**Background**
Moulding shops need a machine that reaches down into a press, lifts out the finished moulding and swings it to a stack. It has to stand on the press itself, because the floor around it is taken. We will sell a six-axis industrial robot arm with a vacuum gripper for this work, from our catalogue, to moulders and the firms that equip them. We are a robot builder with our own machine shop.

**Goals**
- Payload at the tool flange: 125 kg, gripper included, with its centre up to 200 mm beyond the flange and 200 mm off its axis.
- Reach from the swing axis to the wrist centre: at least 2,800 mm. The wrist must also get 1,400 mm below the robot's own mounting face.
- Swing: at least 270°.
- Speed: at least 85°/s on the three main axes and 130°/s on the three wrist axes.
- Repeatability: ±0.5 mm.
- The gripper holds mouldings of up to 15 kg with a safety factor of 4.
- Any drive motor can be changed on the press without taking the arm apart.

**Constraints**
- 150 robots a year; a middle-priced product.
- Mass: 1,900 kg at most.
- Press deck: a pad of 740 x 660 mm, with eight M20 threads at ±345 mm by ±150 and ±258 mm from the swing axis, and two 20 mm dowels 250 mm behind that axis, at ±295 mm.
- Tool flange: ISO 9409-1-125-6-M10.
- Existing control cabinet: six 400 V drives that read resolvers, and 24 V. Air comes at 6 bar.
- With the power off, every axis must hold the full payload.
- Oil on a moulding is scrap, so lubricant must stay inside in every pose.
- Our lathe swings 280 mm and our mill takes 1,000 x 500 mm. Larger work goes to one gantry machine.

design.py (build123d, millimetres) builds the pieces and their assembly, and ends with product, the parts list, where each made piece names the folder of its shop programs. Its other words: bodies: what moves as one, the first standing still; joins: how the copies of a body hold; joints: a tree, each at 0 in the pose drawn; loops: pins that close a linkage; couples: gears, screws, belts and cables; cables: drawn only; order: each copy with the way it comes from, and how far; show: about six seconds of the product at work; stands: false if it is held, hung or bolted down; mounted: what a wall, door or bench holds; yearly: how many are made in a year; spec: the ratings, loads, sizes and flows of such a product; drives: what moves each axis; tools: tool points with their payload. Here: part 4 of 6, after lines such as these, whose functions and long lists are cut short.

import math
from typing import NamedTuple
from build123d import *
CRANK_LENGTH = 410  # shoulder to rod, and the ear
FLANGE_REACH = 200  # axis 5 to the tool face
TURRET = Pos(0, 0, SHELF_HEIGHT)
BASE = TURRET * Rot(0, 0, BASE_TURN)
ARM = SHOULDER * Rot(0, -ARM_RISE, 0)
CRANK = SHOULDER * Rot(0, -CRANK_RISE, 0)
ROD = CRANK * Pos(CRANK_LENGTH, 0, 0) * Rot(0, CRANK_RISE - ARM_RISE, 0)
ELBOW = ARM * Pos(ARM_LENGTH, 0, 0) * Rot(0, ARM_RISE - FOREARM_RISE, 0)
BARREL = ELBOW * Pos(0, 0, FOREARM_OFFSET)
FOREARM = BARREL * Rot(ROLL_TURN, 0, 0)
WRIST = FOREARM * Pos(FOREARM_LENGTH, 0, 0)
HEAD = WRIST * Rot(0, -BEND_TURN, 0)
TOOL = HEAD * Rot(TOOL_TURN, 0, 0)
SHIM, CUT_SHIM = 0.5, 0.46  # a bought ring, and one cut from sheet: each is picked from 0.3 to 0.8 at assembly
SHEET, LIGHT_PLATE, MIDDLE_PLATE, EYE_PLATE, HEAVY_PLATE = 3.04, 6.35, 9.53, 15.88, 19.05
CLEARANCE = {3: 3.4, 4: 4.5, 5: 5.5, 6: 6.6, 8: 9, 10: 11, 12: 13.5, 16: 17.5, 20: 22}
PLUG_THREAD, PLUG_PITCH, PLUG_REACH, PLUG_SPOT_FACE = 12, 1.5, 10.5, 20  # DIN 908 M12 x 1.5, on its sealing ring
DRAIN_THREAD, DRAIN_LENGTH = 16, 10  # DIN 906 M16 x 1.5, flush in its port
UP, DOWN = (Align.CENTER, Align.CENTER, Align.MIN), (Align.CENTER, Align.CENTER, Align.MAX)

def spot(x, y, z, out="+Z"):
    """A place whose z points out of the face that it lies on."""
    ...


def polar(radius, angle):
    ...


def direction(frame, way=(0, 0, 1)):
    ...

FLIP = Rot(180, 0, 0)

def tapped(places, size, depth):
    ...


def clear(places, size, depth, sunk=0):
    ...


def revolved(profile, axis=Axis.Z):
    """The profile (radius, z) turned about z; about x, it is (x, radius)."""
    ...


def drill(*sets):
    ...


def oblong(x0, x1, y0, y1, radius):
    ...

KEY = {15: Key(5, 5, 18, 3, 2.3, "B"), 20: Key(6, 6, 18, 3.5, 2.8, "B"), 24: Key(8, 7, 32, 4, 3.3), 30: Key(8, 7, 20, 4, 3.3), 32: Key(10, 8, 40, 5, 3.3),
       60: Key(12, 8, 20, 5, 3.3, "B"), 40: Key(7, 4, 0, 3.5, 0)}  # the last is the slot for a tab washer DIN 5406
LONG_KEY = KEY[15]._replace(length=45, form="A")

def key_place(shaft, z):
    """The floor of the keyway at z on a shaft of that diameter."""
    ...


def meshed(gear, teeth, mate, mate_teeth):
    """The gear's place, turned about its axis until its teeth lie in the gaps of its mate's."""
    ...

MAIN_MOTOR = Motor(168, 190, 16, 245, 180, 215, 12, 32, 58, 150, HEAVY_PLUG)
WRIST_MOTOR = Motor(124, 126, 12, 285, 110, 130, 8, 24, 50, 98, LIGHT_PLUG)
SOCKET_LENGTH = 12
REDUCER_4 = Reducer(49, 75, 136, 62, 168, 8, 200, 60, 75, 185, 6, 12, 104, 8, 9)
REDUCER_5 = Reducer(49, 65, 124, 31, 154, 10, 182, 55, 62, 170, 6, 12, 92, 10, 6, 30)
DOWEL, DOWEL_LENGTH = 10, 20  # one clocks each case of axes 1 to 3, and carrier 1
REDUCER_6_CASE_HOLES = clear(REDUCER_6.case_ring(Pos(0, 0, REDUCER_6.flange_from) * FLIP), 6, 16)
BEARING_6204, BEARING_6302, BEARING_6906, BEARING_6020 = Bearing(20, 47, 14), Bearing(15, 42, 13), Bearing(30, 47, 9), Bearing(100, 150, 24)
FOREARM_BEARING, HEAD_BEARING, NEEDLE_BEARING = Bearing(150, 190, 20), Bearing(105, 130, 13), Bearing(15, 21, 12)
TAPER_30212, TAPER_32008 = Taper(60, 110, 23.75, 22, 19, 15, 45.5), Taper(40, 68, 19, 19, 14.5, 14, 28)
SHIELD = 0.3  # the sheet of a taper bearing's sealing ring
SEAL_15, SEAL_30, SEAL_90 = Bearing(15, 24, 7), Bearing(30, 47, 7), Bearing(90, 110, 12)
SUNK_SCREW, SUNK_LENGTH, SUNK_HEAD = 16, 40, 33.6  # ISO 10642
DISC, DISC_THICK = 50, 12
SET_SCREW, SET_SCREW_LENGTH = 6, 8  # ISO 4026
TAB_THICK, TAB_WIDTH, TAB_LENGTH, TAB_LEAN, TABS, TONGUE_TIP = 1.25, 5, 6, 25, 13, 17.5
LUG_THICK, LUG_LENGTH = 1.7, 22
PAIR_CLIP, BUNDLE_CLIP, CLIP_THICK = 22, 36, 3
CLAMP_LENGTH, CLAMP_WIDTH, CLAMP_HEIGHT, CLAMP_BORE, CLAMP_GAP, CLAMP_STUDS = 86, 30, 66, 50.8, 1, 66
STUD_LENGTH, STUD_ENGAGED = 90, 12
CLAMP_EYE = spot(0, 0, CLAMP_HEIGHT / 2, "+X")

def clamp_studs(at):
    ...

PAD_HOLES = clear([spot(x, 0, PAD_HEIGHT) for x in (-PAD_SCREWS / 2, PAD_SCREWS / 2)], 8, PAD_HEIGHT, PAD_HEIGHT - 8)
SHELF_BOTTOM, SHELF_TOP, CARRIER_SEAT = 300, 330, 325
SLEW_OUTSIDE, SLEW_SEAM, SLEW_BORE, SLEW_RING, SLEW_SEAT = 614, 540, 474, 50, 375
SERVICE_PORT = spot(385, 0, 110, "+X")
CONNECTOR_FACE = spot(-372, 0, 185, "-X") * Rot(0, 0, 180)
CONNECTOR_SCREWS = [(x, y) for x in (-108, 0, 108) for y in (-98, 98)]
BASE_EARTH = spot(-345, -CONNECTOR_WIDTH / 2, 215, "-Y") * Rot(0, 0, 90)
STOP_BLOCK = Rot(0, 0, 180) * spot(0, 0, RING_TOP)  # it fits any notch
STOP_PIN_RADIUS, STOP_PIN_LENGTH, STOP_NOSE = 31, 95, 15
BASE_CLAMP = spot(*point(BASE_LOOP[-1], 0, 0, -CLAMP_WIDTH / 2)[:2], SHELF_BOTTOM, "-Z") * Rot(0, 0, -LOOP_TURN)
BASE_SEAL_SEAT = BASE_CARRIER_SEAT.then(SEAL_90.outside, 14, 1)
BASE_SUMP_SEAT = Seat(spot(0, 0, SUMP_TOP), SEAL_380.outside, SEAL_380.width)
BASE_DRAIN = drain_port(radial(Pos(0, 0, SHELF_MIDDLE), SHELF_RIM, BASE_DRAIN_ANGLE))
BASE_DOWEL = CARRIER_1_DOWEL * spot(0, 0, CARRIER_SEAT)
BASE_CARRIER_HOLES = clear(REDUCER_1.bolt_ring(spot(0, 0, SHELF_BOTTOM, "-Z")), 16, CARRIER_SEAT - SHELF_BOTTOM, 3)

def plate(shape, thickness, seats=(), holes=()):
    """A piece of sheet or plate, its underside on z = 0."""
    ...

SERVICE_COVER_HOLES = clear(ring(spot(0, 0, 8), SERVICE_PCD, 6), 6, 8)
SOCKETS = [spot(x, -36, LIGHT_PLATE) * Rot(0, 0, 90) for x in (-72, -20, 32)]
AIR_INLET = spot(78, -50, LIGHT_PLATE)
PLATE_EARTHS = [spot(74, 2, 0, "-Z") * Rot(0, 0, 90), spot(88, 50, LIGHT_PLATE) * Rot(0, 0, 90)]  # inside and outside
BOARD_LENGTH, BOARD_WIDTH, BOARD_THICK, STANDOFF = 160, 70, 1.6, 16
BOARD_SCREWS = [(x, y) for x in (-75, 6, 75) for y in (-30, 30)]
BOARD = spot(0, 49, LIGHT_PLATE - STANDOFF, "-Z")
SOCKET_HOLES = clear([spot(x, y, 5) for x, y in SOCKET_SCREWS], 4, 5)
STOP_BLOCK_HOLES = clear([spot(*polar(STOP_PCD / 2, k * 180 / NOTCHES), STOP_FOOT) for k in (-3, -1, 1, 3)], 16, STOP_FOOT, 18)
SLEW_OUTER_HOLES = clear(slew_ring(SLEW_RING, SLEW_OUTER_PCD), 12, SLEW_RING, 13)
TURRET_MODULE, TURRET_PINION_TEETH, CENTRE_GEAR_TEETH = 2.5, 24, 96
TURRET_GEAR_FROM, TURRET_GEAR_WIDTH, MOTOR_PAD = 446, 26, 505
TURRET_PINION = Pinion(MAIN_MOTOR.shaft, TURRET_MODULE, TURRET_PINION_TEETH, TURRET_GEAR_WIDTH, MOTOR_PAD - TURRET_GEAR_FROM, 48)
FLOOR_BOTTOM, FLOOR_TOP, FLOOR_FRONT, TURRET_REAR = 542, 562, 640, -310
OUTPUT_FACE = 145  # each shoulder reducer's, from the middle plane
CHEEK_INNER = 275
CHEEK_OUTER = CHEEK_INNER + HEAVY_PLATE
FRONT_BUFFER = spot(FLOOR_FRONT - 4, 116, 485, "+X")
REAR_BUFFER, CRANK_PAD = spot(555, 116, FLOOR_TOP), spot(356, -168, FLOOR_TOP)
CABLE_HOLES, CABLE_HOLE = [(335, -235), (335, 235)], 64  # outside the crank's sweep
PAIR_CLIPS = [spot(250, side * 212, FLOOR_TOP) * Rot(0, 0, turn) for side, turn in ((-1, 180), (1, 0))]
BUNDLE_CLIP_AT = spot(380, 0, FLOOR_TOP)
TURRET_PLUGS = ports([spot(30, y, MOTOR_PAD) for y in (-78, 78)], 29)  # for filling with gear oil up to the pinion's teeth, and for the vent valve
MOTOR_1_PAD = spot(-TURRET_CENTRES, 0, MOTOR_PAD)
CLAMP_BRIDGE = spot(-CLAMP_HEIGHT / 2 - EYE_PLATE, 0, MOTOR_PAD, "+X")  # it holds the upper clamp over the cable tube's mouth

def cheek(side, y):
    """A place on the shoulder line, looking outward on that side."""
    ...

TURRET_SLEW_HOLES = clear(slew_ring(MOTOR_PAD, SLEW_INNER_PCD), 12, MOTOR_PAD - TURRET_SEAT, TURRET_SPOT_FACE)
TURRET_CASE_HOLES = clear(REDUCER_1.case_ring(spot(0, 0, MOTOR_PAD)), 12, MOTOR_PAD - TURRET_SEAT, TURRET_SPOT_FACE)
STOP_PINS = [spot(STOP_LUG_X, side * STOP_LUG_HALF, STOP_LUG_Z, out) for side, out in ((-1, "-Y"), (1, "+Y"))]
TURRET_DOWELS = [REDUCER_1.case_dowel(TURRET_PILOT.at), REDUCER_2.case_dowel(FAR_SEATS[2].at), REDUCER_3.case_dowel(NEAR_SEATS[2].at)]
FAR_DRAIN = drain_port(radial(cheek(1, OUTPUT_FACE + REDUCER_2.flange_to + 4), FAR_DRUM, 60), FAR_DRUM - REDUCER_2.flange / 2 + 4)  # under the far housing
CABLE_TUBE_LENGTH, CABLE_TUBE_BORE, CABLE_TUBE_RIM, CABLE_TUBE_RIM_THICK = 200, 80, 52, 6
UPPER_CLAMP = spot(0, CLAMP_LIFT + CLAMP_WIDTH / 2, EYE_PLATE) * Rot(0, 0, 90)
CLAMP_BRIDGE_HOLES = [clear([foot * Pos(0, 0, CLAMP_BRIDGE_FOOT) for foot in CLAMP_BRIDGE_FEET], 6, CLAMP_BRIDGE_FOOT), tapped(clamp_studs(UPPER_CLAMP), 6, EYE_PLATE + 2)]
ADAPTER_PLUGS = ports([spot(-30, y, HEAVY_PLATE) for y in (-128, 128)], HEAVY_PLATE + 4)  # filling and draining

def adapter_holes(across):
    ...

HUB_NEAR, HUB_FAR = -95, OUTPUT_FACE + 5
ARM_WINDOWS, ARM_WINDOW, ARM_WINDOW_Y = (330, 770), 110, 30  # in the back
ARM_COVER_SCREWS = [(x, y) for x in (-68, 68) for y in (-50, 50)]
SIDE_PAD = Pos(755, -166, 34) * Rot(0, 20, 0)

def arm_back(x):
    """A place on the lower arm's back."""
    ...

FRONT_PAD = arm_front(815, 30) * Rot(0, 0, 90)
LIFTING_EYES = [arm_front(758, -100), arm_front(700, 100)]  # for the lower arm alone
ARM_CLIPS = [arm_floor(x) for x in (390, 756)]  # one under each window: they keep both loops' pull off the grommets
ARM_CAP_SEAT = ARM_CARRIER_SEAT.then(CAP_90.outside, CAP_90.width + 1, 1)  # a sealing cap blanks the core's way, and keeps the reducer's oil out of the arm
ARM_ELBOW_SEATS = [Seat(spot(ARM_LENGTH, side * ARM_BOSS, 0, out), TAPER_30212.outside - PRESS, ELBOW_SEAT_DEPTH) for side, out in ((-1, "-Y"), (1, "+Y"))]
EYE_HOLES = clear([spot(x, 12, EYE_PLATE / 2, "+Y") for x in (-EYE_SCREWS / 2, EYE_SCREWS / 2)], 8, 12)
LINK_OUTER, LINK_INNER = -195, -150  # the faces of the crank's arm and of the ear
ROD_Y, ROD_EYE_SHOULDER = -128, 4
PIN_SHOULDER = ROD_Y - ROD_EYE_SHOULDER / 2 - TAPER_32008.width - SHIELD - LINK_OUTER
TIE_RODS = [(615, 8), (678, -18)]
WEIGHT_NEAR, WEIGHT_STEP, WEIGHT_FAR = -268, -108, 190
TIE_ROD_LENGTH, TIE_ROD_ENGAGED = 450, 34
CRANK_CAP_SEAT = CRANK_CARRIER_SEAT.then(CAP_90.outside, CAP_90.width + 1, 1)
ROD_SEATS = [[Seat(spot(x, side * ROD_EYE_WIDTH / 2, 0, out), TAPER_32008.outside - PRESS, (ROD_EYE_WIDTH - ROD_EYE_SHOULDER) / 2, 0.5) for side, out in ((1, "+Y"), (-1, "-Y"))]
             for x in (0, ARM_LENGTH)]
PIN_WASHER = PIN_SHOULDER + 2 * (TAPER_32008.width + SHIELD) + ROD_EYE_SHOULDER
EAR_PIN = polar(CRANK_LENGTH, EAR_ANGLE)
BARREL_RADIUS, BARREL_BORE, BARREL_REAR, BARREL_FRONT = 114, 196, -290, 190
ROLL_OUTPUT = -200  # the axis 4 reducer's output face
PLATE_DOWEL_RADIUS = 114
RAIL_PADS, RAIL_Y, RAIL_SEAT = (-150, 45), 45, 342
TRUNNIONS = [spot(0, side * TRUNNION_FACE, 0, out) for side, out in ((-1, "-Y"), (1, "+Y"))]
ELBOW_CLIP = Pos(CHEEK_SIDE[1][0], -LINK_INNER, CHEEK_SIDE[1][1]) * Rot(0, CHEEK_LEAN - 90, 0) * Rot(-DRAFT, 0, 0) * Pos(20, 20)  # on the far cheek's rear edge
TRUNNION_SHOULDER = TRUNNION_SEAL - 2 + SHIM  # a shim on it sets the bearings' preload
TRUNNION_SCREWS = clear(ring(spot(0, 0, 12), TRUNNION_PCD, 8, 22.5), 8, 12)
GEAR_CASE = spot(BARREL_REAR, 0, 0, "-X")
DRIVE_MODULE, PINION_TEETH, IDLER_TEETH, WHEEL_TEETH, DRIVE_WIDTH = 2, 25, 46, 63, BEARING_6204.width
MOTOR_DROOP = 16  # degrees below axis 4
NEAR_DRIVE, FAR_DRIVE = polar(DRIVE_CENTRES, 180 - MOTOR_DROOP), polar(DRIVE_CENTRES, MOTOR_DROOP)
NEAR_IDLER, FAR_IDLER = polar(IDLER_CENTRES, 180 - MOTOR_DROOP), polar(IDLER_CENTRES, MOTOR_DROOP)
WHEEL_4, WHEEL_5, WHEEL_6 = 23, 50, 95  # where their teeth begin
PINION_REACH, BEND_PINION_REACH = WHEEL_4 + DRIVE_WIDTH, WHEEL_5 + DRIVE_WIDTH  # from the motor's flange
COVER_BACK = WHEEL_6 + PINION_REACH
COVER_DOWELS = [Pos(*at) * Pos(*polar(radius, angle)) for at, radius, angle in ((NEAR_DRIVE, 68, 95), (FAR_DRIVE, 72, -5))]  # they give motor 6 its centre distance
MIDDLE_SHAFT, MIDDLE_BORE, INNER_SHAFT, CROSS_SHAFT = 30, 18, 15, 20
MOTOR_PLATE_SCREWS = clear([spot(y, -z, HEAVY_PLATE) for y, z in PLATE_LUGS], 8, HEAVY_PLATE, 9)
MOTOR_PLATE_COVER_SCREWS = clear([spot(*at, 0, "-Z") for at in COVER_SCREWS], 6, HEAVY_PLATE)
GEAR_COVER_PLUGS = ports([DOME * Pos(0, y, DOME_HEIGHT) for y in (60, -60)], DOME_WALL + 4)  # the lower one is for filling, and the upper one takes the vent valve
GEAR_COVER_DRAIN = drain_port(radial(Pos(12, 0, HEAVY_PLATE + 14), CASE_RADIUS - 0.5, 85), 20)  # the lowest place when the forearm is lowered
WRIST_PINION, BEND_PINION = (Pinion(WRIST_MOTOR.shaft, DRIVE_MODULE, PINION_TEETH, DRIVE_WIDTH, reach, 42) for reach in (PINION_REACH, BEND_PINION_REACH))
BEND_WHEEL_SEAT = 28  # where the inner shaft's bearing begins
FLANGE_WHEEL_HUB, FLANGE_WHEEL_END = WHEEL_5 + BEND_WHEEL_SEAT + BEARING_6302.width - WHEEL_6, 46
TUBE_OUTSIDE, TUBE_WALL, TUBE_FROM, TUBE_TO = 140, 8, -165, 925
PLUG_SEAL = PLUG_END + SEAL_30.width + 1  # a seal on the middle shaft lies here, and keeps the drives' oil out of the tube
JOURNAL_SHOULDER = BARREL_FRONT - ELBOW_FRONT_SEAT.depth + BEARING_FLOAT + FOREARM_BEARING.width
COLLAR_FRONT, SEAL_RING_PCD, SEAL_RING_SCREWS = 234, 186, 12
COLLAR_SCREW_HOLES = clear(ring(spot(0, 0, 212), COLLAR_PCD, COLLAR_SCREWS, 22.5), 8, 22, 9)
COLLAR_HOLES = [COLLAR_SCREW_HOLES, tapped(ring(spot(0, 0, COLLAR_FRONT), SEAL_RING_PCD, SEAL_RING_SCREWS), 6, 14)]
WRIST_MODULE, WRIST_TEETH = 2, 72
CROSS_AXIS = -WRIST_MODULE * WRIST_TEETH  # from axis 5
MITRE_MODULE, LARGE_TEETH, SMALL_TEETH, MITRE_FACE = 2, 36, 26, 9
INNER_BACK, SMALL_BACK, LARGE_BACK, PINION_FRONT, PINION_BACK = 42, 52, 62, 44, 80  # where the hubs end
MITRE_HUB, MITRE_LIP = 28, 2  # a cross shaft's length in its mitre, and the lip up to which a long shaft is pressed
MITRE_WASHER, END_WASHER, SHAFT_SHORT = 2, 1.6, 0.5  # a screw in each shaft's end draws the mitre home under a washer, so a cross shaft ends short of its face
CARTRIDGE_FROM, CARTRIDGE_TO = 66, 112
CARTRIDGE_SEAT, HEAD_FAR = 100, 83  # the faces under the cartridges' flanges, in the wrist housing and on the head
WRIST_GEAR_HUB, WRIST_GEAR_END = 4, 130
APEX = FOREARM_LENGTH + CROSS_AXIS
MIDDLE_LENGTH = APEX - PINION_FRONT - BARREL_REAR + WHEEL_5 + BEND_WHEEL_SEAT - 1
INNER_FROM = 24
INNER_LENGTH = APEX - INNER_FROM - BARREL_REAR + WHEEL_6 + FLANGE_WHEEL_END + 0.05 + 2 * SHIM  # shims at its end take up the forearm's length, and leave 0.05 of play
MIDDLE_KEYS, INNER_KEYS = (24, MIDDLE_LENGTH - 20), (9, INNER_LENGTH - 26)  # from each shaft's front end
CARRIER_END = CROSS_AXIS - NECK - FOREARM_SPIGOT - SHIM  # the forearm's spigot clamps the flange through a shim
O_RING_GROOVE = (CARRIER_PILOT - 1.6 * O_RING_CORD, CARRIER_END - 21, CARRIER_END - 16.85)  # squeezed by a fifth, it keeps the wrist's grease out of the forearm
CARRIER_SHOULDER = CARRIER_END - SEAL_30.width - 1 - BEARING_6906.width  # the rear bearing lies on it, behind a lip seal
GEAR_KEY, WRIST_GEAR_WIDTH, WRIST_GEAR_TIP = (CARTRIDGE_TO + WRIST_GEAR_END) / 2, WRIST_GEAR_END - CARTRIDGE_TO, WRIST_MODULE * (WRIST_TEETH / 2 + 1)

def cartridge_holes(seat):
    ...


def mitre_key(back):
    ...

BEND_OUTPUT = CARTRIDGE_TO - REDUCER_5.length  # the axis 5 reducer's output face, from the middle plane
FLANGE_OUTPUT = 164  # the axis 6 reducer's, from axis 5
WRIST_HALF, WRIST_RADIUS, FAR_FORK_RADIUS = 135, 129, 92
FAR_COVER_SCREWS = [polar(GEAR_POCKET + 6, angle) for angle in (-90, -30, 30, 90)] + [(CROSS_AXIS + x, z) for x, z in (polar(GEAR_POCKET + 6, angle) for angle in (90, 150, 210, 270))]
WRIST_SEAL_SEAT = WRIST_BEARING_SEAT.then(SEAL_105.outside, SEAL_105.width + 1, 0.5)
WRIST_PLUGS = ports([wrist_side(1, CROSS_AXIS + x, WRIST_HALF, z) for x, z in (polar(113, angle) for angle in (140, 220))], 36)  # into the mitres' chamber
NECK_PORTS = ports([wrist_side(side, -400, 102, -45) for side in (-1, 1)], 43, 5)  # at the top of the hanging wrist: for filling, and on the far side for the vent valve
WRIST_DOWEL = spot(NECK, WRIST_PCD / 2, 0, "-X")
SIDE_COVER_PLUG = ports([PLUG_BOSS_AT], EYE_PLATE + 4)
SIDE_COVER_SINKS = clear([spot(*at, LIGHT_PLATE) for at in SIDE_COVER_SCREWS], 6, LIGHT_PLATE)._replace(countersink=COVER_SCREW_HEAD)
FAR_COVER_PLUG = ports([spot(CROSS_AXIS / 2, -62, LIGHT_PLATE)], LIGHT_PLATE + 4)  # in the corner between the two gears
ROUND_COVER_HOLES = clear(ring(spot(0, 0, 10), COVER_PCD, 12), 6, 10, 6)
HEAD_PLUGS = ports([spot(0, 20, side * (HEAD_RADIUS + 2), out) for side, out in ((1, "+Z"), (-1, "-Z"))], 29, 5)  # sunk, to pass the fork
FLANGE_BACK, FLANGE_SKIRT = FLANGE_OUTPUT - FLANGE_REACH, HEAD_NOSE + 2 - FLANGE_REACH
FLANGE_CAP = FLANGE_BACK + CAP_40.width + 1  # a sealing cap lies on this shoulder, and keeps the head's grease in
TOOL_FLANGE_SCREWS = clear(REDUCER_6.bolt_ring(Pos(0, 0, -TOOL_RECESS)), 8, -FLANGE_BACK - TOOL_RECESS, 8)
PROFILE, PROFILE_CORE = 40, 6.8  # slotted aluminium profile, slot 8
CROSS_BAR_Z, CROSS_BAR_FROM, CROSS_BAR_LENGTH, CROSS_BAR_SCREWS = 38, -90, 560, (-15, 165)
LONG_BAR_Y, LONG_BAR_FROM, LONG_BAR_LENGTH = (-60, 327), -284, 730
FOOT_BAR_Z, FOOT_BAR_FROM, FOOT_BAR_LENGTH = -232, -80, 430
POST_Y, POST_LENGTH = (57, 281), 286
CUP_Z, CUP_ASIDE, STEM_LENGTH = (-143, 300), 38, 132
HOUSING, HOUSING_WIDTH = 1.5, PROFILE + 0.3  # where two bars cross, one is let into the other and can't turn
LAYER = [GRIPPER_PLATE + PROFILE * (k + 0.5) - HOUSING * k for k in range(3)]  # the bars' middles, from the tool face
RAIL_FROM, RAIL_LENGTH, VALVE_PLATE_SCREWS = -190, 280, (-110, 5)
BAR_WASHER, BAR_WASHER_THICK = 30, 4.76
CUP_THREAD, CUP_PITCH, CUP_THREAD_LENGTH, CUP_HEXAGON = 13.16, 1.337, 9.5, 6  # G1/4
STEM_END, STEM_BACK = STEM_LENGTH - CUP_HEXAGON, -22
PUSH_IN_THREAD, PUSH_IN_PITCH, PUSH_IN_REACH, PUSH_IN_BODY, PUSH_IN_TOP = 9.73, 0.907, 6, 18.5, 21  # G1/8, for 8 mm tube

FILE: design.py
def make_cup_stem():
    """M14 into the holder, the push-in fitting's thread behind, and the cup's thread in front."""
    port, inlet = STEM_END - CUP_THREAD_LENGTH - 1.5, STEM_BACK + PUSH_IN_REACH + 2
    with BuildPart() as stem:
        add(revolved([(PUSH_IN_THREAD / 2, STEM_BACK), (7, STEM_BACK), (7, port - 4), (9, port - 4), (9, STEM_END), (CUP_THREAD / 2, STEM_END), (CUP_THREAD / 2, port),
                      (3, port), (3, inlet), (PUSH_IN_THREAD / 2, inlet)]))
        with BuildSketch():
            RegularPolygon(9.5, 6, major_radius=False)
            Circle(3, mode=Mode.SUBTRACT)
        extrude(amount=8)
    return stem.part


def make_cup_fitting():
    """The cup's neck lies between its hexagon and its head."""
    r, end = CUP_THREAD / 2, -CUP_HEXAGON - CUP_THREAD_LENGTH
    with BuildPart() as fitting:
        add(revolved([(3, end), (r, end), (r, 0), (6.5, 0), (6.5, 10), (12.5, 13), (12.5, 14), (3, 14)]))
        with BuildSketch():
            RegularPolygon(8.5, 6, major_radius=False)
            Circle(3, mode=Mode.SUBTRACT)
        extrude(amount=-CUP_HEXAGON)
    return fitting.part


def make_suction_cup():
    outside = [(10.5, 0), (10.5, 10), (34.5, 22), (34.5, 25), (20, 37), (40, 54)]
    return revolved(outside + [(r - 4, z) for r, z in outside[::-1]])


# Units on the valve plate: where each stands, and its two screws from below
VALVE_UNITS = {"generator": ((300, -32), ((-60, 0), (60, 0))), "filter": ((350, 45), ((-25, 0), (25, 0))), "duct": ((140, -52), ((-35, 0), (45, 0)))}
HUNG_UNITS = {"junction box": ((275, 45), ((-20, 0), (20, 0))), "pressure switch": ((203, 45), ((-15, 0), (15, 0)))}  # under the plate, screwed from above
TERMINAL_AT, TERMINAL_SCREWS = Pos(10, -5), ((-55, 5), (105, 5))  # this one is screwed on from above
TERMINAL_HOLES = clear([spot(x, y, 90) for x, y in TERMINAL_SCREWS], 6, 90, 66)
VALVE_PLATE_HOLES = tapped([TERMINAL_AT * spot(x, y, LIGHT_PLATE) for x, y in TERMINAL_SCREWS], 6, LIGHT_PLATE + 2)
VALVE_PLATE_CLAMPS = [(x, y) for x in VALVE_PLATE_SCREWS for y in (-RAIL_Y, RAIL_Y)]


def unit_holes(unit):
    return tapped([spot(x, y, 0, "-Z") for x, y in (VALVE_UNITS | HUNG_UNITS)[unit][1]], 6, 14)


def valve_plate_shape():
    with BuildSketch() as flat:
        add(oblong(-133, 400, -RAIL_Y - 25, RAIL_Y + 35, 10))
        with Locations(*VALVE_PLATE_CLAMPS):
            Circle(CLEARANCE[8] / 2, mode=Mode.SUBTRACT)
        with Locations(*[(RAIL_PADS[1], y) for y in (-RAIL_Y, RAIL_Y)]):
            Circle(BAR_WASHER / 2 + 1, mode=Mode.SUBTRACT)  # round the rails' screws
        with Locations(*[(at[0] + x, at[1] + y) for at, screws in (VALVE_UNITS | HUNG_UNITS).values() for x, y in screws]):
            Circle(CLEARANCE[6] / 2, mode=Mode.SUBTRACT)
    return flat.face()


def make_valve_plate():
    return plate(valve_plate_shape(), LIGHT_PLATE, holes=[VALVE_PLATE_HOLES])


def make_valve_terminal():
    with BuildPart() as terminal:
        with Locations((10, 5, 0)):
            Box(270, 60, 46, align=UP)
        with Locations((10, -5, 46)):
            Box(270, 100, 44, align=UP)
        with Locations(*[(10, y, 68) for y in (-55, 45)], (10, -5, 90)):
            Box(270, 8, 8, mode=Mode.SUBTRACT)
        with Locations(spot(70, -50, 66, "-Y")):
            Box(22, 36, 26, align=UP)  # a solenoid's plug
        with Locations(*[spot(x, -25, z, "-Y") for x in (-95, -75, -55, 35, 55, 75) for z in (14, 32)]):
            Cylinder(5, 8, align=DOWN, mode=Mode.SUBTRACT)  # ports
        drill(TERMINAL_HOLES)
    return terminal.part


def make_vacuum_generator():
    with BuildPart() as generator:
        Box(180, 56, 132, align=UP)
        fillet(generator.edges().filter_by(Axis.X), 4)
        with BuildSketch(Plane.YZ.offset(72)):
            with Locations((0, 66)):
                Rectangle(60, 136)
                Rectangle(52, 128, mode=Mode.SUBTRACT)
        extrude(amount=2, mode=Mode.SUBTRACT)  # seam of the end plate
        drill(unit_holes("generator"))
    return generator.part


def make_generator_silencer():
    with BuildPart() as silencer:
        with Locations(spot(90, 0, 104, "+X")):
            add(revolved([(0, 0), (27, 0), (27, 128), (24, 132), (14, 132), (14, 124), (0, 124)]))
    return silencer.part


def make_generator_gauge():
    with BuildPart() as gauge:
        with Locations(spot(-90, -8, 104, "-X")):
            Cylinder(6, 12, align=UP)
        with Locations(spot(-122, 4, 104, "-Y")):
            add(revolved([(0, 0), (23, 0), (23, 30), (20, 30), (20, 28), (0, 28)]))
    return gauge.part


def make_generator_controls():
    """The solenoid valve and the vacuum switch, on their manifold."""
    with BuildPart() as controls:
        with Locations((-5, 0, 132)):
            Box(170, 24, 10, align=UP)
        with Locations((-100, 0, 136)):
            Box(50, 30, 30, align=UP)
        with Locations((-125, 0, 150)):
            Box(30, 34, 75, align=UP)
        with Locations((75, 0, 140)):
            Box(14, 14, 26, align=UP)
        with Locations((108, 0, 160)):
            Box(80, 34, 34, align=UP)
    return controls.part


def make_generator_solenoid():
    """The blow-off valve, with its plug."""
    with BuildPart() as valve:
        with Locations(spot(90, -12, 52, "+X")):
            Box(30, 34, 30, align=UP)
            Cylinder(9, 46, align=UP)
    return valve.part


def unit_box(unit, length, width, height):
    """A case with the seam of its lid."""
    with BuildPart() as case:
        with BuildSketch():
            RectangleRounded(length, width, 4)
        extrude(amount=height)
        with BuildSketch(Plane.XY.offset(height - 8)):
            Rectangle(length + 2, width + 2)
            RectangleRounded(length - 2, width - 2, 3, mode=Mode.SUBTRACT)
        extrude(amount=1, mode=Mode.SUBTRACT)
        drill(unit_holes(unit))
    return case.part


def make_vacuum_filter():
    with BuildPart() as unit:
        Box(90, 60, 56, align=UP)
        fillet(unit.edges().filter_by(Axis.X), 6)
        with Locations(spot(45, 0, 28, "+X")):
            add(revolved([(0, 0), (27, 0), (27, 105), (22, 115), (0, 115)]))
        drill(unit_holes("filter"))
    return unit.part


# ================================================================ where every copy sits, in the order of assembly
# Screws are of class 12.9. Their threads take locking compound, which also seals those that reach a grease room;
# the adapters, motors, reducers, covers and the head's cartridge with its shim are bedded on flange sealant.
# Gears are warmed to 120 C, which is 60 under their temper, and slide onto their keys
PLACES, BODIES, JOINS = {}, {"base": []}, []
ALONG_X, ALONG_Y, BACK = (1, 0, 0), (0, 1, 0), (0, 0, -1)


def fit(name, body, places, travel=0, way=(0, 0, 1)):
    """One step: copies of a piece come in from a side, given in the first one's own frame."""
    places = places if isinstance(places, list) else [places]
    known = PLACES.setdefault(name, [])
    copies = [f"{name}-{len(known) + k + 1}" for k in range(len(places))]
    known += places
    BODIES.setdefault(body, []).extend(copies)
    return {"put": copies, "from": direction(places[0], way), "travel": travel} if travel else {"put": copies}


def latest(name):
    return f"{name}-{len(PLACES[name])}"


def together(first, *others):
    return {**first, "put": [copy for step in (first, *others) for copy in step["put"]]}


def joined(step, to, how="press", only=slice(None)):
    JOINS.extend([copy, latest(to), how] for copy in step["put"][only])
    return step


def group(name, steps, frame, travel, way=(0, 0, 1)):
    """What is built aside, and then goes in as one."""
    return [{"group": name, "steps": steps}, {"put": ["@" + name], "from": direction(frame, way), "travel": travel}]


def screws(size, length, body, frame, heads, travel=0):
    return fit(f"Screw M{size}x{length}", body, [frame * head for head in heads], travel or length + 1)


def one_by_one(step):
    return [{**step, "put": [copy]} for copy in step["put"]]


def round_the_tube(step):
    """Screws that are brought in from the side, and then pushed home."""
    places = PLACES[step["put"][0].rsplit("-", 1)[0]]
    outward = [at.position - FOREARM.position for at in places]
    along = Vector(step["from"])
    return [{"put": [copy], "path": [list(along * step["travel"]), list((out - along * out.dot(along)) * 3)]} for copy, out in zip(step["put"], outward)]


def heads_on(frames, holes):
    return [frame * head for frame in frames for head in holes.heads]


def lifted(places, height):
    return [place * Pos(0, 0, height) for place in places]


def bearing(name, at, outer, inner, travel, way=(0, 0, 1)):
    return together(fit(f"{name} outer ring", outer, at, travel, way), fit(f"{name} inner ring", inner, at))


def taper_bearing(name, at, cup, cone, housing):
    return joined(together(fit(f"{name} cup", cup, at, 40), fit(f"{name} cone", cone, at)), housing, only=slice(1))


def key(shaft, body, at, z, into, size=None):
    size = size or KEY[shaft]
    return joined(fit(f"Key {size.width}x{size.length}", body, at * key_place(shaft, z), 6), into)


def motor(kind, m, body, axis, at, rotor, travel=0):
    fixed = [fit(f"{kind} motor housing", body, at, travel), *[fit(f"{kind} motor {part}", body, at) for part in ("stator", "brake", "resolver")]]
    return together(*fixed, fit(f"{kind} motor rotor", f"rotor {axis}", rotor))


def plugs(m, body, at):
    return [fit(plug.piece, body, at * socket, SOCKET_LENGTH) for socket, plug in zip(m.sockets, m.plugs)]


def clamp_disc(body, at):
    return [fit("Clamp disc", body, at, DISC_THICK + 2), fit("Sunk screw", body, at, SUNK_LENGTH + 1)]


def oil_plugs(body, frame, holes, vented=False):
    """In a vented room, the last port takes the valve."""
    names = ["Oil plug"] * (len(holes.heads) - vented) + ["Vent valve"] * vented
    return [fit(name, body, frame * head, PLUG_REACH + holes.sunk + 1) for name, head in zip(names, holes.heads)]


def drain_plug(body, frame, port):
    return fit("Drain plug", body, frame * port.places[0], DRAIN_LENGTH + 1)


def seated(name, body, frame, seat, housing, travel=0):
    """A seal or cap that is pressed down to its seat's floor."""
    return joined(fit(name, body, frame * seat.at * Pos(0, 0, -seat.depth), travel or seat.depth + 10), housing)


def diamond_pin(body, at, into, d=DOWEL):
    return joined(fit(f"Diamond pin {d}", body, at * Pos(0, 0, -DOWEL_LENGTH / 2), 15), into)


def fit_pinion(name, p, axis, rotor, kind):
    at = rotor * Pos(0, 0, -p.reach)
    return [joined(fit(name, f"rotor {axis}", at, p.reach + 15, BACK), f"{kind} motor rotor"),
            fit("Set screw", f"rotor {axis}", at * p.on_hub(p.shaft / 2 + SET_SCREW_LENGTH), SET_SCREW_LENGTH + 2)]


# Axis 1
CONNECTORS = BASE * CONNECTOR_FACE
MOTOR_1, REDUCER_1_AT = TURRET * MOTOR_1_PAD, TURRET * Pos(0, 0, CARRIER_SEAT)
ROTOR_1 = meshed(MOTOR_1, TURRET_PINION_TEETH, REDUCER_1_AT, CENTRE_GEAR_TEETH)


def earth(at, length):
    """A lug under a screw of its own, on bare metal."""
    return [fit("Earth lug", "base", at, 10), screws(6, length, "base", at, [Pos(0, 0, LUG_THICK)])]


def harness_clamp(body, at):
    """Both halves slide onto two studs, with the wrapped harness between them."""
    proud = STUD_LENGTH - STUD_ENGAGED
    return [fit("Clamp stud", body, lifted(clamp_studs(at), proud), STUD_ENGAGED + 2), fit("Harness clamp", body, at, proud + 2),
            joined(fit("Clamp liner", body, at * CLAMP_EYE * Pos(0, 0, -CLAMP_WIDTH / 2), proud + 2, ALONG_Y), "Harness clamp", "clamp"),
            fit("Harness clamp", body, at * Pos(0, 0, CLAMP_HEIGHT) * FLIP, proud + 2, BACK), fit("Clamp nut", body, lifted(clamp_studs(at), CLAMP_HEIGHT), 20)]


def fit_base():
    board = CONNECTORS * BOARD
    return [
        fit("Base", "base", BASE),
        joined(fit("Seal 90", "base", BASE * Pos(0, 0, CARRIER_SEAT - BASE_SEAL_SEAT.depth), 30), "Base"),
        joined(fit("Seal 380", "base", BASE * BASE_SUMP_SEAT.at * FLIP, 40, BACK), "Base"),
        drain_plug("base", BASE, BASE_DRAIN),
        diamond_pin("base", BASE * BASE_DOWEL, "Base"),
        together(fit("Reducer 1 carrier", "base", BASE * Pos(0, 0, CARRIER_SEAT), 100), fit("Reducer 1 case", "turret", REDUCER_1_AT),
                 fit("Reducer 1 centre gear", "centre gear", REDUCER_1_AT)),
        screws(16, 45, "base", BASE, BASE_CARRIER_HOLES.heads),
        together(fit("Slewing outer ring", "base", BASE * Pos(0, 0, SLEW_SEAT), 110), fit("Slewing inner ring", "turret", TURRET * Pos(0, 0, SLEW_SEAT))),
        screws(12, 55, "base", BASE * Pos(0, 0, SLEW_SEAT), SLEW_OUTER_HOLES.heads),
        fit("Stop block", "base", BASE * STOP_BLOCK, 40),
        screws(16, 35, "base", BASE * STOP_BLOCK, STOP_BLOCK_HOLES.heads),
        fit("Service cover", "base", BASE * SERVICE_PORT, 20),
        screws(6, 20, "base", BASE * SERVICE_PORT, SERVICE_COVER_HOLES.heads),
        *group("connectors", [
            fit("Connector plate", "base", CONNECTORS),
            joined(fit("Standoff", "base", [board * Pos(x, y, -STANDOFF) for x, y in BOARD_SCREWS], 15, BACK), "Connector plate"),
            fit("Base socket", "base", [CONNECTORS * socket for socket in SOCKETS], 50),
            screws(4, 10, "base", CONNECTORS, [socket * head for socket in SOCKETS for head in SOCKET_HOLES.heads]),
            fit("Air coupling", "base", CONNECTORS * AIR_INLET, 20),
            *[step for at in PLATE_EARTHS for step in earth(CONNECTORS * at, 8)],
            fit("Measuring board", "base", board, 10),
            screws(3, 8, "base", board, [Pos(x, y, BOARD_THICK) for x, y in BOARD_SCREWS])], CONNECTORS, 50),
        screws(6, 16, "base", CONNECTORS, [Pos(x, y, LIGHT_PLATE) for x, y in CONNECTOR_SCREWS]),
        *earth(BASE * BASE_EARTH, 12),
    ]

def fit_turret():
    return [
        *group("turret", [fit("Turret", "turret", TURRET), *[diamond_pin("turret", TURRET * at, "Turret") for at in TURRET_DOWELS], drain_plug("turret", TURRET, FAR_DRAIN),
                          *[step for at in STOP_PINS for step in (
            *clamp_disc("turret", TURRET * at * Pos(0, 0, DISC_THICK)), joined(fit("Stop pin", "turret", TURRET * at, 15), "Clamp disc"),
            joined(fit("Stop nose", "turret", TURRET * at * Pos(0, 0, STOP_PIN_LENGTH), 10), "Stop pin", "glue"))],
            *[fit("Round buffer", "turret", TURRET * at, 20) for at in (FRONT_BUFFER, REAR_BUFFER)],
            fit("Buffer pad", "turret", TURRET * CRANK_PAD, 10), screws(8, 18, "turret", TURRET * CRANK_PAD, PAD_HOLES.heads),
            # the tube is pressed in on the bench, with a ring anvil under the gear chamber's roof
            joined(fit("Cable tube", "turret", TURRET * Pos(0, 0, MOTOR_PAD), CABLE_TUBE_LENGTH + 5), "Turret")], TURRET, CABLE_TUBE_LENGTH),
        screws(12, 45, "turret", TURRET, TURRET_SLEW_HOLES.heads),
        screws(12, 45, "turret", TURRET, TURRET_CASE_HOLES.heads),
        fit("Clamp bridge", "turret", TURRET * CLAMP_BRIDGE, 10, ALONG_Y),
        screws(6, 25, "turret", TURRET * CLAMP_BRIDGE, CLAMP_BRIDGE_HOLES[0].heads),
        # the harness is drawn through the tube, and clamped untwisted with axis 1 at its zero, the middle of its range
        *harness_clamp("turret", TURRET * CLAMP_BRIDGE * UPPER_CLAMP),
        *harness_clamp("base", BASE * BASE_CLAMP),
        *group("drive 1", [motor("Main", MAIN_MOTOR, "turret", 1, MOTOR_1, ROTOR_1), *fit_pinion("Turret pinion", TURRET_PINION, 1, ROTOR_1, "Main")], MOTOR_1, 70),
        screws(12, 35, "turret", MOTOR_1, MAIN_MOTOR.holes.heads),
        *plugs(MAIN_MOTOR, "turret", MOTOR_1),
        *oil_plugs("turret", TURRET, TURRET_PLUGS, vented=True),
        joined(fit("Cable bush", "turret", [TURRET * Pos(x, y, FLOOR_TOP) for x, y in CABLE_HOLES], 30), "Turret", "snap"),
        fit("Pair clip", "turret", [TURRET * at for at in PAIR_CLIPS], 10),
        fit("Bundle clip", "turret", TURRET * BUNDLE_CLIP_AT, 10),
        screws(6, 12, "turret", TURRET, lifted([*PAIR_CLIPS, BUNDLE_CLIP_AT], CLIP_THICK)),
    ]


# Axes 2 and 3
MOTOR_2, MOTOR_3 = TURRET * cheek(1, CHEEK_OUTER) * Rot(0, 0, 180), TURRET * cheek(-1, CHEEK_OUTER)
CRANK_PIN, EAR_PIN_AT = CRANK * spot(CRANK_LENGTH, LINK_OUTER, 0, "+Y"), ELBOW * spot(EAR_PIN[0], LINK_OUTER, EAR_PIN[1], "+Y")


def fit_rod_pin(body, at, link):
    return [joined(fit("Rod pin", body, at, 40), link), *clamp_disc(body, at * FLIP)]


def fit_lower_arm():
    eyes = [ARM * at * Rot(90, 0, 0) * Pos(0, 0, -EYE_PLATE / 2) for at in LIFTING_EYES]
    steps = [fit("Lower arm", "lower arm", ARM), seated("Sealing cap 90", "lower arm", ARM, ARM_CAP_SEAT, "Lower arm"),
             fit("Bundle clip", "lower arm", [ARM * at for at in ARM_CLIPS], 230), screws(6, 10, "lower arm", ARM, lifted(ARM_CLIPS, CLIP_THICK), 230)]
    for seat in ARM_ELBOW_SEATS:
        steps += [taper_bearing("Elbow bearing", ARM * seat.at * Pos(0, 0, -seat.depth), "lower arm", "upper arm", "Lower arm"),
                  joined(fit("Seal 90", "lower arm", ARM * seat.at * FLIP, 15, BACK), "Lower arm")]
    for at in (ARM * arm_back(x) for x in ARM_WINDOWS):
        steps += [fit("Arm cover", "lower arm", at, 10), screws(6, 12, "lower arm", at, [Pos(x, y, SHEET) for x, y in ARM_COVER_SCREWS]),
                  joined(fit("Grommet", "lower arm", at, 10), "Arm cover", "snap")]
    steps += [fit("Pad plinth", "lower arm", ARM * FRONT_PAD, 10)]
    for at, length in ((ARM * FRONT_PAD * Pos(0, 0, EYE_PLATE), 35), (ARM * SIDE_PAD, 20)):
        steps += [fit("Buffer pad", "lower arm", at, 10), screws(8, length, "lower arm", at, PAD_HOLES.heads)]
    return steps + [
        fit("Lifting eye", "lower arm", eyes, 10, ALONG_Y),
        screws(8, 25, "lower arm", Location(), heads_on(eyes, EYE_HOLES)),
        joined(bearing("Crank bearing", ARM * spot(0, HUB_NEAR, 0, "+Y"), "lower arm", "crank", 30, BACK), "Lower arm", only=slice(1)),
        *group("crank", [fit("Crank", "crank", CRANK), seated("Sealing cap 90", "crank", CRANK, CRANK_CAP_SEAT, "Crank"), *fit_rod_pin("crank", CRANK_PIN, "Crank")], CRANK, 40, (0, -1, 0)),
    ]


def fit_shoulder_drive(axis, side, link, frame, reducer, adapter, across, kind, m, at):
    case = TURRET * cheek(side, OUTPUT_FACE)
    carrier = frame * spot(0, side * OUTPUT_FACE, 0, "+Y" if side > 0 else "-Y")
    cover = TURRET * cheek(side, CHEEK_INNER)
    return [
        together(fit(f"Reducer {axis} case", "turret", case, 160), fit(f"Reducer {axis} carrier", link, carrier),
                 fit(f"Reducer {axis} input gear", f"rotor {axis}", at * Pos(0, 0, OUTPUT_FACE - CHEEK_OUTER))),
        screws(12, 45, "turret", case, reducer.case_holes.heads),
        screws(16, 130, link, carrier, reducer.through_bolts.heads),  # tightened last, once arm and crank have lined up on the crank's bearing
        fit(adapter, "turret", cover, 25),
        screws(8, 25, "turret", cover, adapter_holes(across).heads),
        *oil_plugs("turret", cover, ADAPTER_PLUGS),
        motor(kind, m, "turret", axis, at, at, 65),
        screws(12, 35, "turret", at, m.holes.heads),
        *plugs(m, "turret", at),
    ]


def fit_linkage():
    middle = ROD * Pos(0, ROD_Y, 0)
    rod = [fit("Rod", "rod", middle)]
    for seats, link in zip(ROD_SEATS, ("crank", "upper arm")):
        inner, outer = (middle * seat.at * Pos(0, 0, -seat.depth) for seat in seats)
        rod += [taper_bearing("Rod bearing", inner, "rod", link, "Rod"), fit("Cone spacer", link, inner * FLIP, 30), taper_bearing("Rod bearing", outer, "rod", link, "Rod")]
    steps = group("elbow", [fit("Elbow housing", "upper arm", ELBOW), *fit_rod_pin("upper arm", EAR_PIN_AT, "Elbow housing"),
                            fit("Bundle clip", "upper arm", ELBOW * ELBOW_CLIP, 10), screws(6, 16, "upper arm", ELBOW, lifted([ELBOW_CLIP], CLIP_THICK))], ARM, 500, ALONG_X)
    for at in (ELBOW * trunnion for trunnion in TRUNNIONS):
        steps += [fit("Trunnion shim", "upper arm", at * Pos(0, 0, TRUNNION_SHOULDER - SHIM), 75),
                  joined(fit("Trunnion", "upper arm", at, 100), "Elbow housing"), screws(8, 30, "upper arm", at, TRUNNION_SCREWS.heads),
                  fit("Grease nipple", "upper arm", at * Pos(0, 0, 40), 8)]
    pins = ((CRANK_PIN, "crank"), (EAR_PIN_AT, "upper arm"))
    steps += [fit("Bearing shield", link, pin * Pos(0, 0, PIN_SHOULDER + SHIELD + TAPER_32008.width) * FLIP, 75, BACK) for pin, link in pins]
    steps += group("rod", rod, ROD, 75, ALONG_Y)
    for pin, link in pins:
        steps += [fit("Bearing shield", link, pin * Pos(0, 0, PIN_WASHER - SHIELD - TAPER_32008.width), 40),
                  fit("Tab washer", link, pin * Pos(0, 0, PIN_WASHER), 20), fit("Slotted nut", link, pin * Pos(0, 0, PIN_WASHER + TAB_THICK), 20)]
    ties = [CRANK * spot(x, WEIGHT_FAR, z, "+Y") for x, z in TIE_RODS]
    proud = LINK_OUTER - TIE_ROD_ENGAGED + TIE_ROD_LENGTH - WEIGHT_FAR
    return steps + [
        *group("outer weight", [fit("Outer weight", "crank", CRANK), fit("Tie rod", "crank", lifted(ties, proud), 40)], CRANK, 430, (0, -1, 0)),
        fit("Inner weight", "crank", CRANK, 380, ALONG_Y),
        fit("Washer M20", "crank", ties, 35),
        fit("Lock nut", "crank", lifted(ties, 3), 30),
    ]


# Axes 4, 5 and 6: each gear is turned into mesh with the one before it
TUBE_AT, COLLAR_AT = FOREARM * spot(0, 0, 0, "+X"), BARREL * spot(0, 0, 0, "+X")
CASE_AT, REDUCER_4_AT = BARREL * GEAR_CASE, BARREL * spot(ROLL_OUTPUT, 0, 0, "-X")
MOTOR_4 = CASE_AT * spot(*NEAR_DRIVE, 0, "-Z") * Rot(0, 0, MOTOR_DROOP - 90)
MOTOR_5 = CASE_AT * spot(*FAR_DRIVE, 0, "-Z") * Rot(0, 0, 90 - MOTOR_DROOP)
MOTOR_6 = CASE_AT * spot(*FAR_DRIVE, COVER_BACK) * Rot(0, 0, 90 + MOTOR_DROOP)
APEX_AT, NEAR_CROSS, FAR_CROSS = (WRIST * spot(CROSS_AXIS, 0, 0, out) for out in ("-X", "-Y", "+Y"))
BEND_INPUT = meshed(WRIST * spot(0, 0, 0, "-Y"), WRIST_TEETH, NEAR_CROSS, WRIST_TEETH)
HEAD_CROSS = meshed(HEAD * spot(0, 0, 0, "+Y"), WRIST_TEETH, FAR_CROSS, WRIST_TEETH)
FLANGE_INPUT = meshed(HEAD * spot(0, 0, 0, "+X"), SMALL_TEETH, HEAD_CROSS, SMALL_TEETH)
MIDDLE_AT, INNER_AT = meshed(APEX_AT, LARGE_TEETH, NEAR_CROSS, LARGE_TEETH), meshed(APEX_AT, SMALL_TEETH, FAR_CROSS, SMALL_TEETH)
ROLL_WHEEL_AT = CASE_AT * Pos(0, 0, WHEEL_4)
BEND_WHEEL_AT, FLANGE_WHEEL_AT = (shaft * Pos(0, 0, APEX - BARREL_REAR + z) for shaft, z in ((MIDDLE_AT, WHEEL_5), (INNER_AT, WHEEL_6)))
IDLER_4, IDLER_5, IDLER_6 = (meshed(CASE_AT * at, IDLER_TEETH, wheel, WHEEL_TEETH) for at, wheel in (
    (spot(*NEAR_IDLER, WHEEL_4), ROLL_WHEEL_AT), (spot(*FAR_IDLER, WHEEL_5), BEND_WHEEL_AT), (spot(*FAR_IDLER, WHEEL_6 + DRIVE_WIDTH, "-Z"), FLANGE_WHEEL_AT)))
ROTOR_4, ROTOR_5, ROTOR_6 = (meshed(at, PINION_TEETH, idler, IDLER_TEETH) for at, idler in ((MOTOR_4, IDLER_4), (MOTOR_5, IDLER_5), (MOTOR_6, IDLER_6)))


def fit_idler(axis, at, clip, travel, way=(0, 0, 1)):
    """It takes its bearing and the bore's circlip, and goes onto its pin."""
    body = f"idler {axis}"
    steps = [fit("Idler", body, at), joined(bearing("Bearing 6204", at, body, "upper arm", 25), "Idler", only=slice(1)), fit("Bore circlip", body, at * Pos(0, 0, DRIVE_WIDTH), 8)]
    return [*group(body, steps, CASE_AT, travel, way), fit("Circlip", "upper arm", CASE_AT * clip, travel)]


def fit_forearm():
    carrier = TUBE_AT * spot(0, 0, ROLL_OUTPUT, "-Z")
    return [
        *group("forearm", [
            fit("Forearm tube", "forearm", TUBE_AT * Pos(0, 0, TUBE_FROM)),
            joined(fit("Forearm journal", "forearm", TUBE_AT, 430, BACK), "Forearm tube", "weld"),
            joined(fit("Forearm plug", "forearm", TUBE_AT, 20, BACK), "Forearm tube", "weld"),
            joined(fit("Forearm flange", "forearm", TUBE_AT, 20), "Forearm tube", "weld"),
            joined(fit("Seal 30", "forearm", TUBE_AT * Pos(0, 0, PLUG_SEAL) * FLIP, 15), "Forearm plug"),
            *group("collar", [fit("Collar", "upper arm", COLLAR_AT),
                              joined(fit("Seal 155", "upper arm", COLLAR_AT * Pos(0, 0, COLLAR_FRONT) * FLIP, 15, BACK), "Collar"),
                              fit("Seal ring", "upper arm", COLLAR_AT * Pos(0, 0, COLLAR_FRONT), 10),
                              screws(6, 16, "upper arm", COLLAR_AT, lifted(COLLAR_HOLES[1].places, LIGHT_PLATE))], COLLAR_AT, 460, BACK),
            joined(bearing("Forearm bearing", COLLAR_AT * Pos(0, 0, JOURNAL_SHOULDER - FOREARM_BEARING.width), "upper arm", "forearm", 400, BACK),
                   "Forearm journal", only=slice(1, 2))], COLLAR_AT, 410),
        screws(8, 25, "upper arm", COLLAR_AT, COLLAR_SCREW_HOLES.heads),
        together(fit("Reducer 4 case", "upper arm", REDUCER_4_AT, 100), fit("Reducer 4 carrier", "forearm", carrier), fit("Reducer 4 input", "roll wheel", REDUCER_4_AT)),
        screws(6, 30, "upper arm", REDUCER_4_AT, REDUCER_4.case_holes.heads),
        screws(8, 80, "forearm", carrier, REDUCER_4.through_bolts.heads),
        joined(fit("Dowel 8x20", "upper arm", CASE_AT * Pos(0, -PLATE_DOWEL_RADIUS, -DOWEL_LENGTH / 2), 15), "Elbow housing"),
        diamond_pin("upper arm", CASE_AT * Rot(0, 0, 90) * Pos(PLATE_DOWEL_RADIUS, 0), "Elbow housing", 8),
        fit("Motor plate", "upper arm", CASE_AT, 50),
        screws(8, 25, "upper arm", CASE_AT, MOTOR_PLATE_SCREWS.heads),
        joined(fit("Dowel 8x20", "upper arm", [CASE_AT * at * Pos(0, 0, HEAVY_PLATE - 10) for at in COVER_DOWELS], 15), "Motor plate"),
        joined(fit("Roll wheel", "roll wheel", ROLL_WHEEL_AT, 35), "Reducer 4 input"),
        fit("Wheel circlip", "roll wheel", ROLL_WHEEL_AT * Pos(0, 0, DRIVE_WIDTH), 12),
        joined(fit("Short idler pin", "upper arm", CASE_AT * Pos(*NEAR_IDLER), 20), "Motor plate"),
        *fit_idler(4, IDLER_4, spot(*NEAR_IDLER, PINION_REACH), 25),
        *group("long idler pin", [joined(fit("Long idler pin", "upper arm", CASE_AT * Pos(*FAR_IDLER)), "Motor plate"),
                                  *fit_idler(5, IDLER_5, spot(*FAR_IDLER, WHEEL_5, "-Z"), 70, BACK)], CASE_AT, 20),
        joined(fit("Dowel 8x20", "forearm", WRIST * WRIST_DOWEL * Pos(0, 0, -8), 15, BACK), "Forearm flange"),
    ]


def fit_shafts():
    middle, inner = MIDDLE_AT * Pos(0, 0, PINION_FRONT), INNER_AT * Pos(0, 0, INNER_FROM)
    mitre_face = inner * spot(0, 0, -MITRE_LIP, "-Z")
    carrier_bearings = [APEX_AT * Pos(0, 0, z) for z in (PINION_BACK, CARRIER_SHOULDER)]
    return [
        fit("Carrier shim", "forearm", APEX_AT * Pos(0, 0, CARRIER_END), 10, BACK),
        *group("middle shaft", [
            fit("Middle shaft", "middle shaft", middle),
            key(MIDDLE_SHAFT, "middle shaft", middle, MIDDLE_KEYS[0], "Middle shaft"),
            joined(fit("Large mitre pinion", "middle shaft", MIDDLE_AT, 45, BACK), "Middle shaft"),
            *group("pinion carrier", [fit("Pinion carrier", "forearm", APEX_AT),
                                      fit("O-ring", "forearm", APEX_AT * Pos(0, 0, sum(O_RING_GROOVE[1:]) / 2), 215, BACK), *[
                joined(bearing("Bearing 6906", at, "forearm", "middle shaft", 20, way), "Pinion carrier", only=slice(1))
                for at, way in zip(carrier_bearings, (BACK, (0, 0, 1)))],
                joined(fit("Seal 30", "forearm", APEX_AT * Pos(0, 0, CARRIER_END) * FLIP, 10, BACK), "Pinion carrier")], APEX_AT, MIDDLE_LENGTH)], APEX_AT, MIDDLE_LENGTH - 200, BACK),
        joined(bearing("Bearing 6906", ROLL_WHEEL_AT * Pos(0, 0, DRIVE_WIDTH), "roll wheel", "middle shaft", 45), "Reducer 4 input", only=slice(1)),
        key(MIDDLE_SHAFT, "middle shaft", middle, MIDDLE_KEYS[1], "Middle shaft"),
        *group("inner shaft", [
            fit("Inner shaft", "inner shaft", inner),
            joined(fit("Guide sleeve", "inner shaft", inner * Pos(0, 0, INNER_LENGTH / 2), INNER_LENGTH / 2 + 5), "Inner shaft", "glue"),
            joined(together(fit("Needle cup", "middle shaft", middle, 35, BACK), fit("Needle cage", "inner shaft", middle)), "Middle shaft", only=slice(1)),
            fit("Thrust washer", "inner shaft", INNER_AT * Pos(0, 0, INNER_BACK), 25, BACK),
            key(INNER_SHAFT, "inner shaft", inner, INNER_KEYS[0], "Inner shaft"),
            joined(fit("Inner mitre", "inner shaft", INNER_AT, 25, BACK), "Inner shaft"),
            fit("Large washer", "inner shaft", mitre_face, 12), screws(6, 12, "inner shaft", mitre_face, [Pos(0, 0, END_WASHER)])], APEX_AT, INNER_LENGTH, BACK),
        joined(fit("Seal 15", "middle shaft", middle * Pos(0, 0, MIDDLE_LENGTH - SEAL_15.width), 80), "Middle shaft"),
        *group("bend wheel", [fit("Bend wheel", "bend wheel", BEND_WHEEL_AT),
                              joined(bearing("Bearing 6302", BEND_WHEEL_AT * Pos(0, 0, BEND_WHEEL_SEAT), "bend wheel", "inner shaft", 15), "Bend wheel", only=slice(1))], CASE_AT, 100),
        key(INNER_SHAFT, "inner shaft", inner, INNER_KEYS[1], "Inner shaft", LONG_KEY),
        fit("Flange wheel", "flange wheel", FLANGE_WHEEL_AT, 55),
        fit("Shaft shim", "inner shaft", FLANGE_WHEEL_AT * Pos(0, 0, FLANGE_WHEEL_END), 15),
        fit("Large washer", "inner shaft", inner * Pos(0, 0, INNER_LENGTH), 12),
        screws(6, 12, "inner shaft", inner, [Pos(0, 0, INNER_LENGTH + END_WASHER)]),
        *fit_idler(6, IDLER_6, spot(*FAR_IDLER, WHEEL_6 + DRIVE_WIDTH), 35),
    ]


def fit_wrist_motor(axis, at, rotor, name, p):
    """With its pinion on, it is brought in aslant between the cover's screws and pushed into mesh with its idler, the only gear that it meets.
    It comes off the same way, with the case drained but shut."""
    built, _ = group(f"drive {axis}", [motor("Wrist", WRIST_MOTOR, "upper arm", axis, at, rotor), *fit_pinion(name, p, axis, rotor, "Wrist")], at, 0)
    drawn, (aside, up) = max(p.reach, WRIST_MOTOR.shaft_length) + 1, polar(200, 48)
    along_grooves = [direction(at, (0, 0, WRIST_MOTOR.length + 18)), direction(at, (0, -200, 0))]
    return [built, {"put": [f"@drive {axis}"], "path": [direction(at, (0, 0, drawn)), direction(ELBOW, (0, math.copysign(aside, at.position.Y), up))]},
            {"put": screws(8, 25, "upper arm", at, WRIST_MOTOR.holes.heads)["put"], "path": along_grooves},
            *plugs(WRIST_MOTOR, "upper arm", at)]


def fit_gear_case():
    return [
        fit("Gear cover", "upper arm", CASE_AT, 130),
        *one_by_one(screws(6, 30, "upper arm", CASE_AT, MOTOR_PLATE_COVER_SCREWS.heads)),
        *fit_wrist_motor(4, MOTOR_4, ROTOR_4, "Wrist pinion", WRIST_PINION),
        *fit_wrist_motor(5, MOTOR_5, ROTOR_5, "Bend pinion", BEND_PINION),
        *fit_wrist_motor(6, MOTOR_6, ROTOR_6, "Wrist pinion", WRIST_PINION),
        drain_plug("upper arm", CASE_AT, GEAR_COVER_DRAIN),
        *oil_plugs("upper arm", CASE_AT, GEAR_COVER_PLUGS, vented=True),
    ]


def fit_mitre(name, body, at, back, shaft):
    face = at * spot(0, 0, back - MITRE_HUB, "-Z")
    return [joined(fit(name, body, at, MITRE_HUB + 5, BACK), shaft), fit("Mitre washer", body, face, 5), screws(8, 16, body, face, [Pos(0, 0, MITRE_WASHER)])]


def fit_cross_shaft(name, at, turned_to, housing, shaft, mitre_gear, back, cartridge="Cartridge", seat=CARTRIDGE_SEAT, screw=16):
    """A shaft in its cartridge, with the mitre gear on its inner end."""
    steps = [fit(cartridge, housing, at)]
    for z, way in ((CARTRIDGE_FROM, BACK), (CARTRIDGE_TO - BEARING_6204.width, (0, 0, 1))):
        steps += [joined(bearing("Bearing 6204", at * Pos(0, 0, z), housing, name, 16, way), cartridge, only=slice(1))]
    steps += [fit(shaft, name, turned_to, 75, BACK), key(CROSS_SHAFT, name, turned_to, mitre_key(back), shaft),
              *fit_mitre(mitre_gear, name, turned_to, back, shaft)]
    return [fit("Cartridge shim", housing, at * Pos(0, 0, seat), 55), *group(name, steps, at, 120),
            screws(5, screw, housing, at, cartridge_holes(seat).heads), key(CROSS_SHAFT, name, turned_to, GEAR_KEY, shaft)]


def fit_wrist_gear(body, at, shaft=None, shaft_body=None):
    wheel = fit("Wrist gear", body, at * Pos(0, 0, CARTRIDGE_TO), 30)
    return [joined(wheel, shaft) if shaft else wheel, fit("Circlip", shaft_body or body, at * Pos(0, 0, WRIST_GEAR_END), 5)]


TOOL_FACE = TOOL * spot(FLANGE_REACH, 0, 0, "+X")

def fit_wrist():
    case_5, carrier_5 = (frame * spot(0, -BEND_OUTPUT, 0, "-Y") for frame in (WRIST, HEAD))
    case_6 = HEAD * spot(FLANGE_OUTPUT, 0, 0, "-X")
    near, far = WRIST * spot(0, -WRIST_HALF, 0, "-Y"), WRIST * spot(0, WRIST_HALF, 0, "+Y")
    lid = near * Pos(CROSS_AXIS, 0, LIGHT_PLATE)
    head_cartridge = HEAD * spot(0, 0, 0, "+Y")
    return [
        fit("Wrist housing", "forearm", WRIST),
        *group("head", [
            fit("Head", "head", HEAD),
            *oil_plugs("head", HEAD, HEAD_PLUGS),
            *group("reducer 6", [together(fit("Reducer 6 case", "head", case_6), fit("Reducer 6 carrier", "tool", TOOL_FACE * Pos(0, 0, FLANGE_BACK) * FLIP),
                                          fit("Reducer 6 input", "flange input", FLANGE_INPUT)),
                                 *fit_mitre("Small mitre", "flange input", FLANGE_INPUT, SMALL_BACK, "Reducer 6 input")], HEAD, 140, ALONG_X),
            screws(6, 25, "head", case_6, REDUCER_6_CASE_HOLES.heads)], WRIST, 260, ALONG_X),
        together(fit("Reducer 5 case", "forearm", case_5, 95), fit("Reducer 5 carrier", "head", carrier_5),
                 fit("Reducer 5 input", "bend input", BEND_INPUT * Pos(0, 0, BEND_OUTPUT))),
        screws(6, 16, "forearm", case_5, REDUCER_5.case_holes.heads),
        screws(10, 65, "head", carrier_5, REDUCER_5.through_bolts.heads),
        *fit_cross_shaft("head shaft", head_cartridge, HEAD_CROSS, "head", "Long cross shaft", "Small mitre", SMALL_BACK, "Head cartridge", HEAD_FAR, 35),
        seated("Seal 105", "forearm", WRIST, WRIST_SEAL_SEAT, "Wrist housing", 50),
        joined(bearing("Head bearing", head_cartridge * Pos(0, 0, CARTRIDGE_TO - HEAD_BEARING.width), "forearm", "head", 40), "Wrist housing", "glue", slice(1)),
        *fit_cross_shaft("near shaft", NEAR_CROSS, NEAR_CROSS, "forearm", "Short cross shaft", "Large mitre gear", LARGE_BACK),
        *fit_cross_shaft("far shaft", FAR_CROSS, FAR_CROSS, "forearm", "Long cross shaft", "Small mitre", SMALL_BACK),
        *fit_wrist_gear("near shaft", NEAR_CROSS, "Short cross shaft"),
        *fit_wrist_gear("bend input", BEND_INPUT, "Reducer 5 input"),
        *fit_wrist_gear("far shaft", FAR_CROSS, "Long cross shaft"),
        *fit_wrist_gear("head gear", HEAD_CROSS, shaft_body="head shaft"),
        fit("Far cover", "forearm", far, 10),
        screws(6, 16, "forearm", far, [Pos(x, y, LIGHT_PLATE) for x, y in FAR_COVER_SCREWS]),
        *oil_plugs("forearm", far, FAR_COVER_PLUG),
        *oil_plugs("forearm", WRIST, WRIST_PLUGS),
        *oil_plugs("forearm", WRIST, NECK_PORTS, vented=True),
        fit("Side cover", "forearm", near, 10),
        fit("Cover screw", "forearm", heads_on([near], SIDE_COVER_SINKS), 17),
        *oil_plugs("forearm", near, SIDE_COVER_PLUG),
        fit("Round cover", "forearm", lid, 10),
        screws(6, 20, "forearm", lid, ROUND_COVER_HOLES.heads[2:11]),
        screws(6, 10, "forearm", lid, ROUND_COVER_HOLES.heads[:2] + ROUND_COVER_HOLES.heads[11:]),
        *group("tool flange", [fit("Tool flange", "tool", TOOL_FACE), joined(fit("Sealing cap 40", "tool", TOOL_FACE * Pos(0, 0, FLANGE_CAP) * FLIP, 25), "Tool flange")], TOOL_FACE, 20),
        screws(8, 35, "tool", TOOL_FACE, TOOL_FLANGE_SCREWS.heads),
    ]


# Gripper and valves
def bar_at(frame, start, holes, along):
    return frame * Plane(start, holes, along).location


CROSS_BARS = [bar_at(TOOL_FACE, (CROSS_BAR_FROM, y, LAYER[0]), (0, 0, 1), ALONG_X) for y in (-CROSS_BAR_Z, CROSS_BAR_Z)]
LONG_BARS = [bar_at(TOOL_FACE, (x, LONG_BAR_FROM, LAYER[1]), (0, 0, 1), ALONG_Y) for x in LONG_BAR_Y]
FOOT_BAR = bar_at(TOOL_FACE, (FOOT_BAR_FROM, FOOT_BAR_Z, LAYER[2]), (0, 0, 1), ALONG_X)
POSTS = [bar_at(TOOL_FACE, (x, FOOT_BAR_Z - PROFILE + HOUSING, LAYER[2] - PROFILE / 2), (0, -1, 0), (0, 0, 1)) for x in POST_Y]
BRACKETS = [TOOL_FACE * Plane((x - PROFILE / 2, FOOT_BAR_Z - PROFILE / 2, LAYER[2]), (-1, 0, 0), (0, -1, 0)).location for x in POST_Y]
CUP_HOLDERS = [TOOL_FACE * Pos(x, y, LAYER[1] - PROFILE / 2 - MIDDLE_PLATE) * Rot(0, 0, turn) for x, turn in zip(LONG_BAR_Y, (0, 180)) for y in CUP_Z]
STEMS = [holder * Pos(CUP_ASIDE, 0, MIDDLE_PLATE) for holder in CUP_HOLDERS]
RAILS = [bar_at(ELBOW, (RAIL_FROM, y, RAIL_SEAT + PROFILE / 2), (0, 0, 1), ALONG_X) for y in (-RAIL_Y, RAIL_Y)]
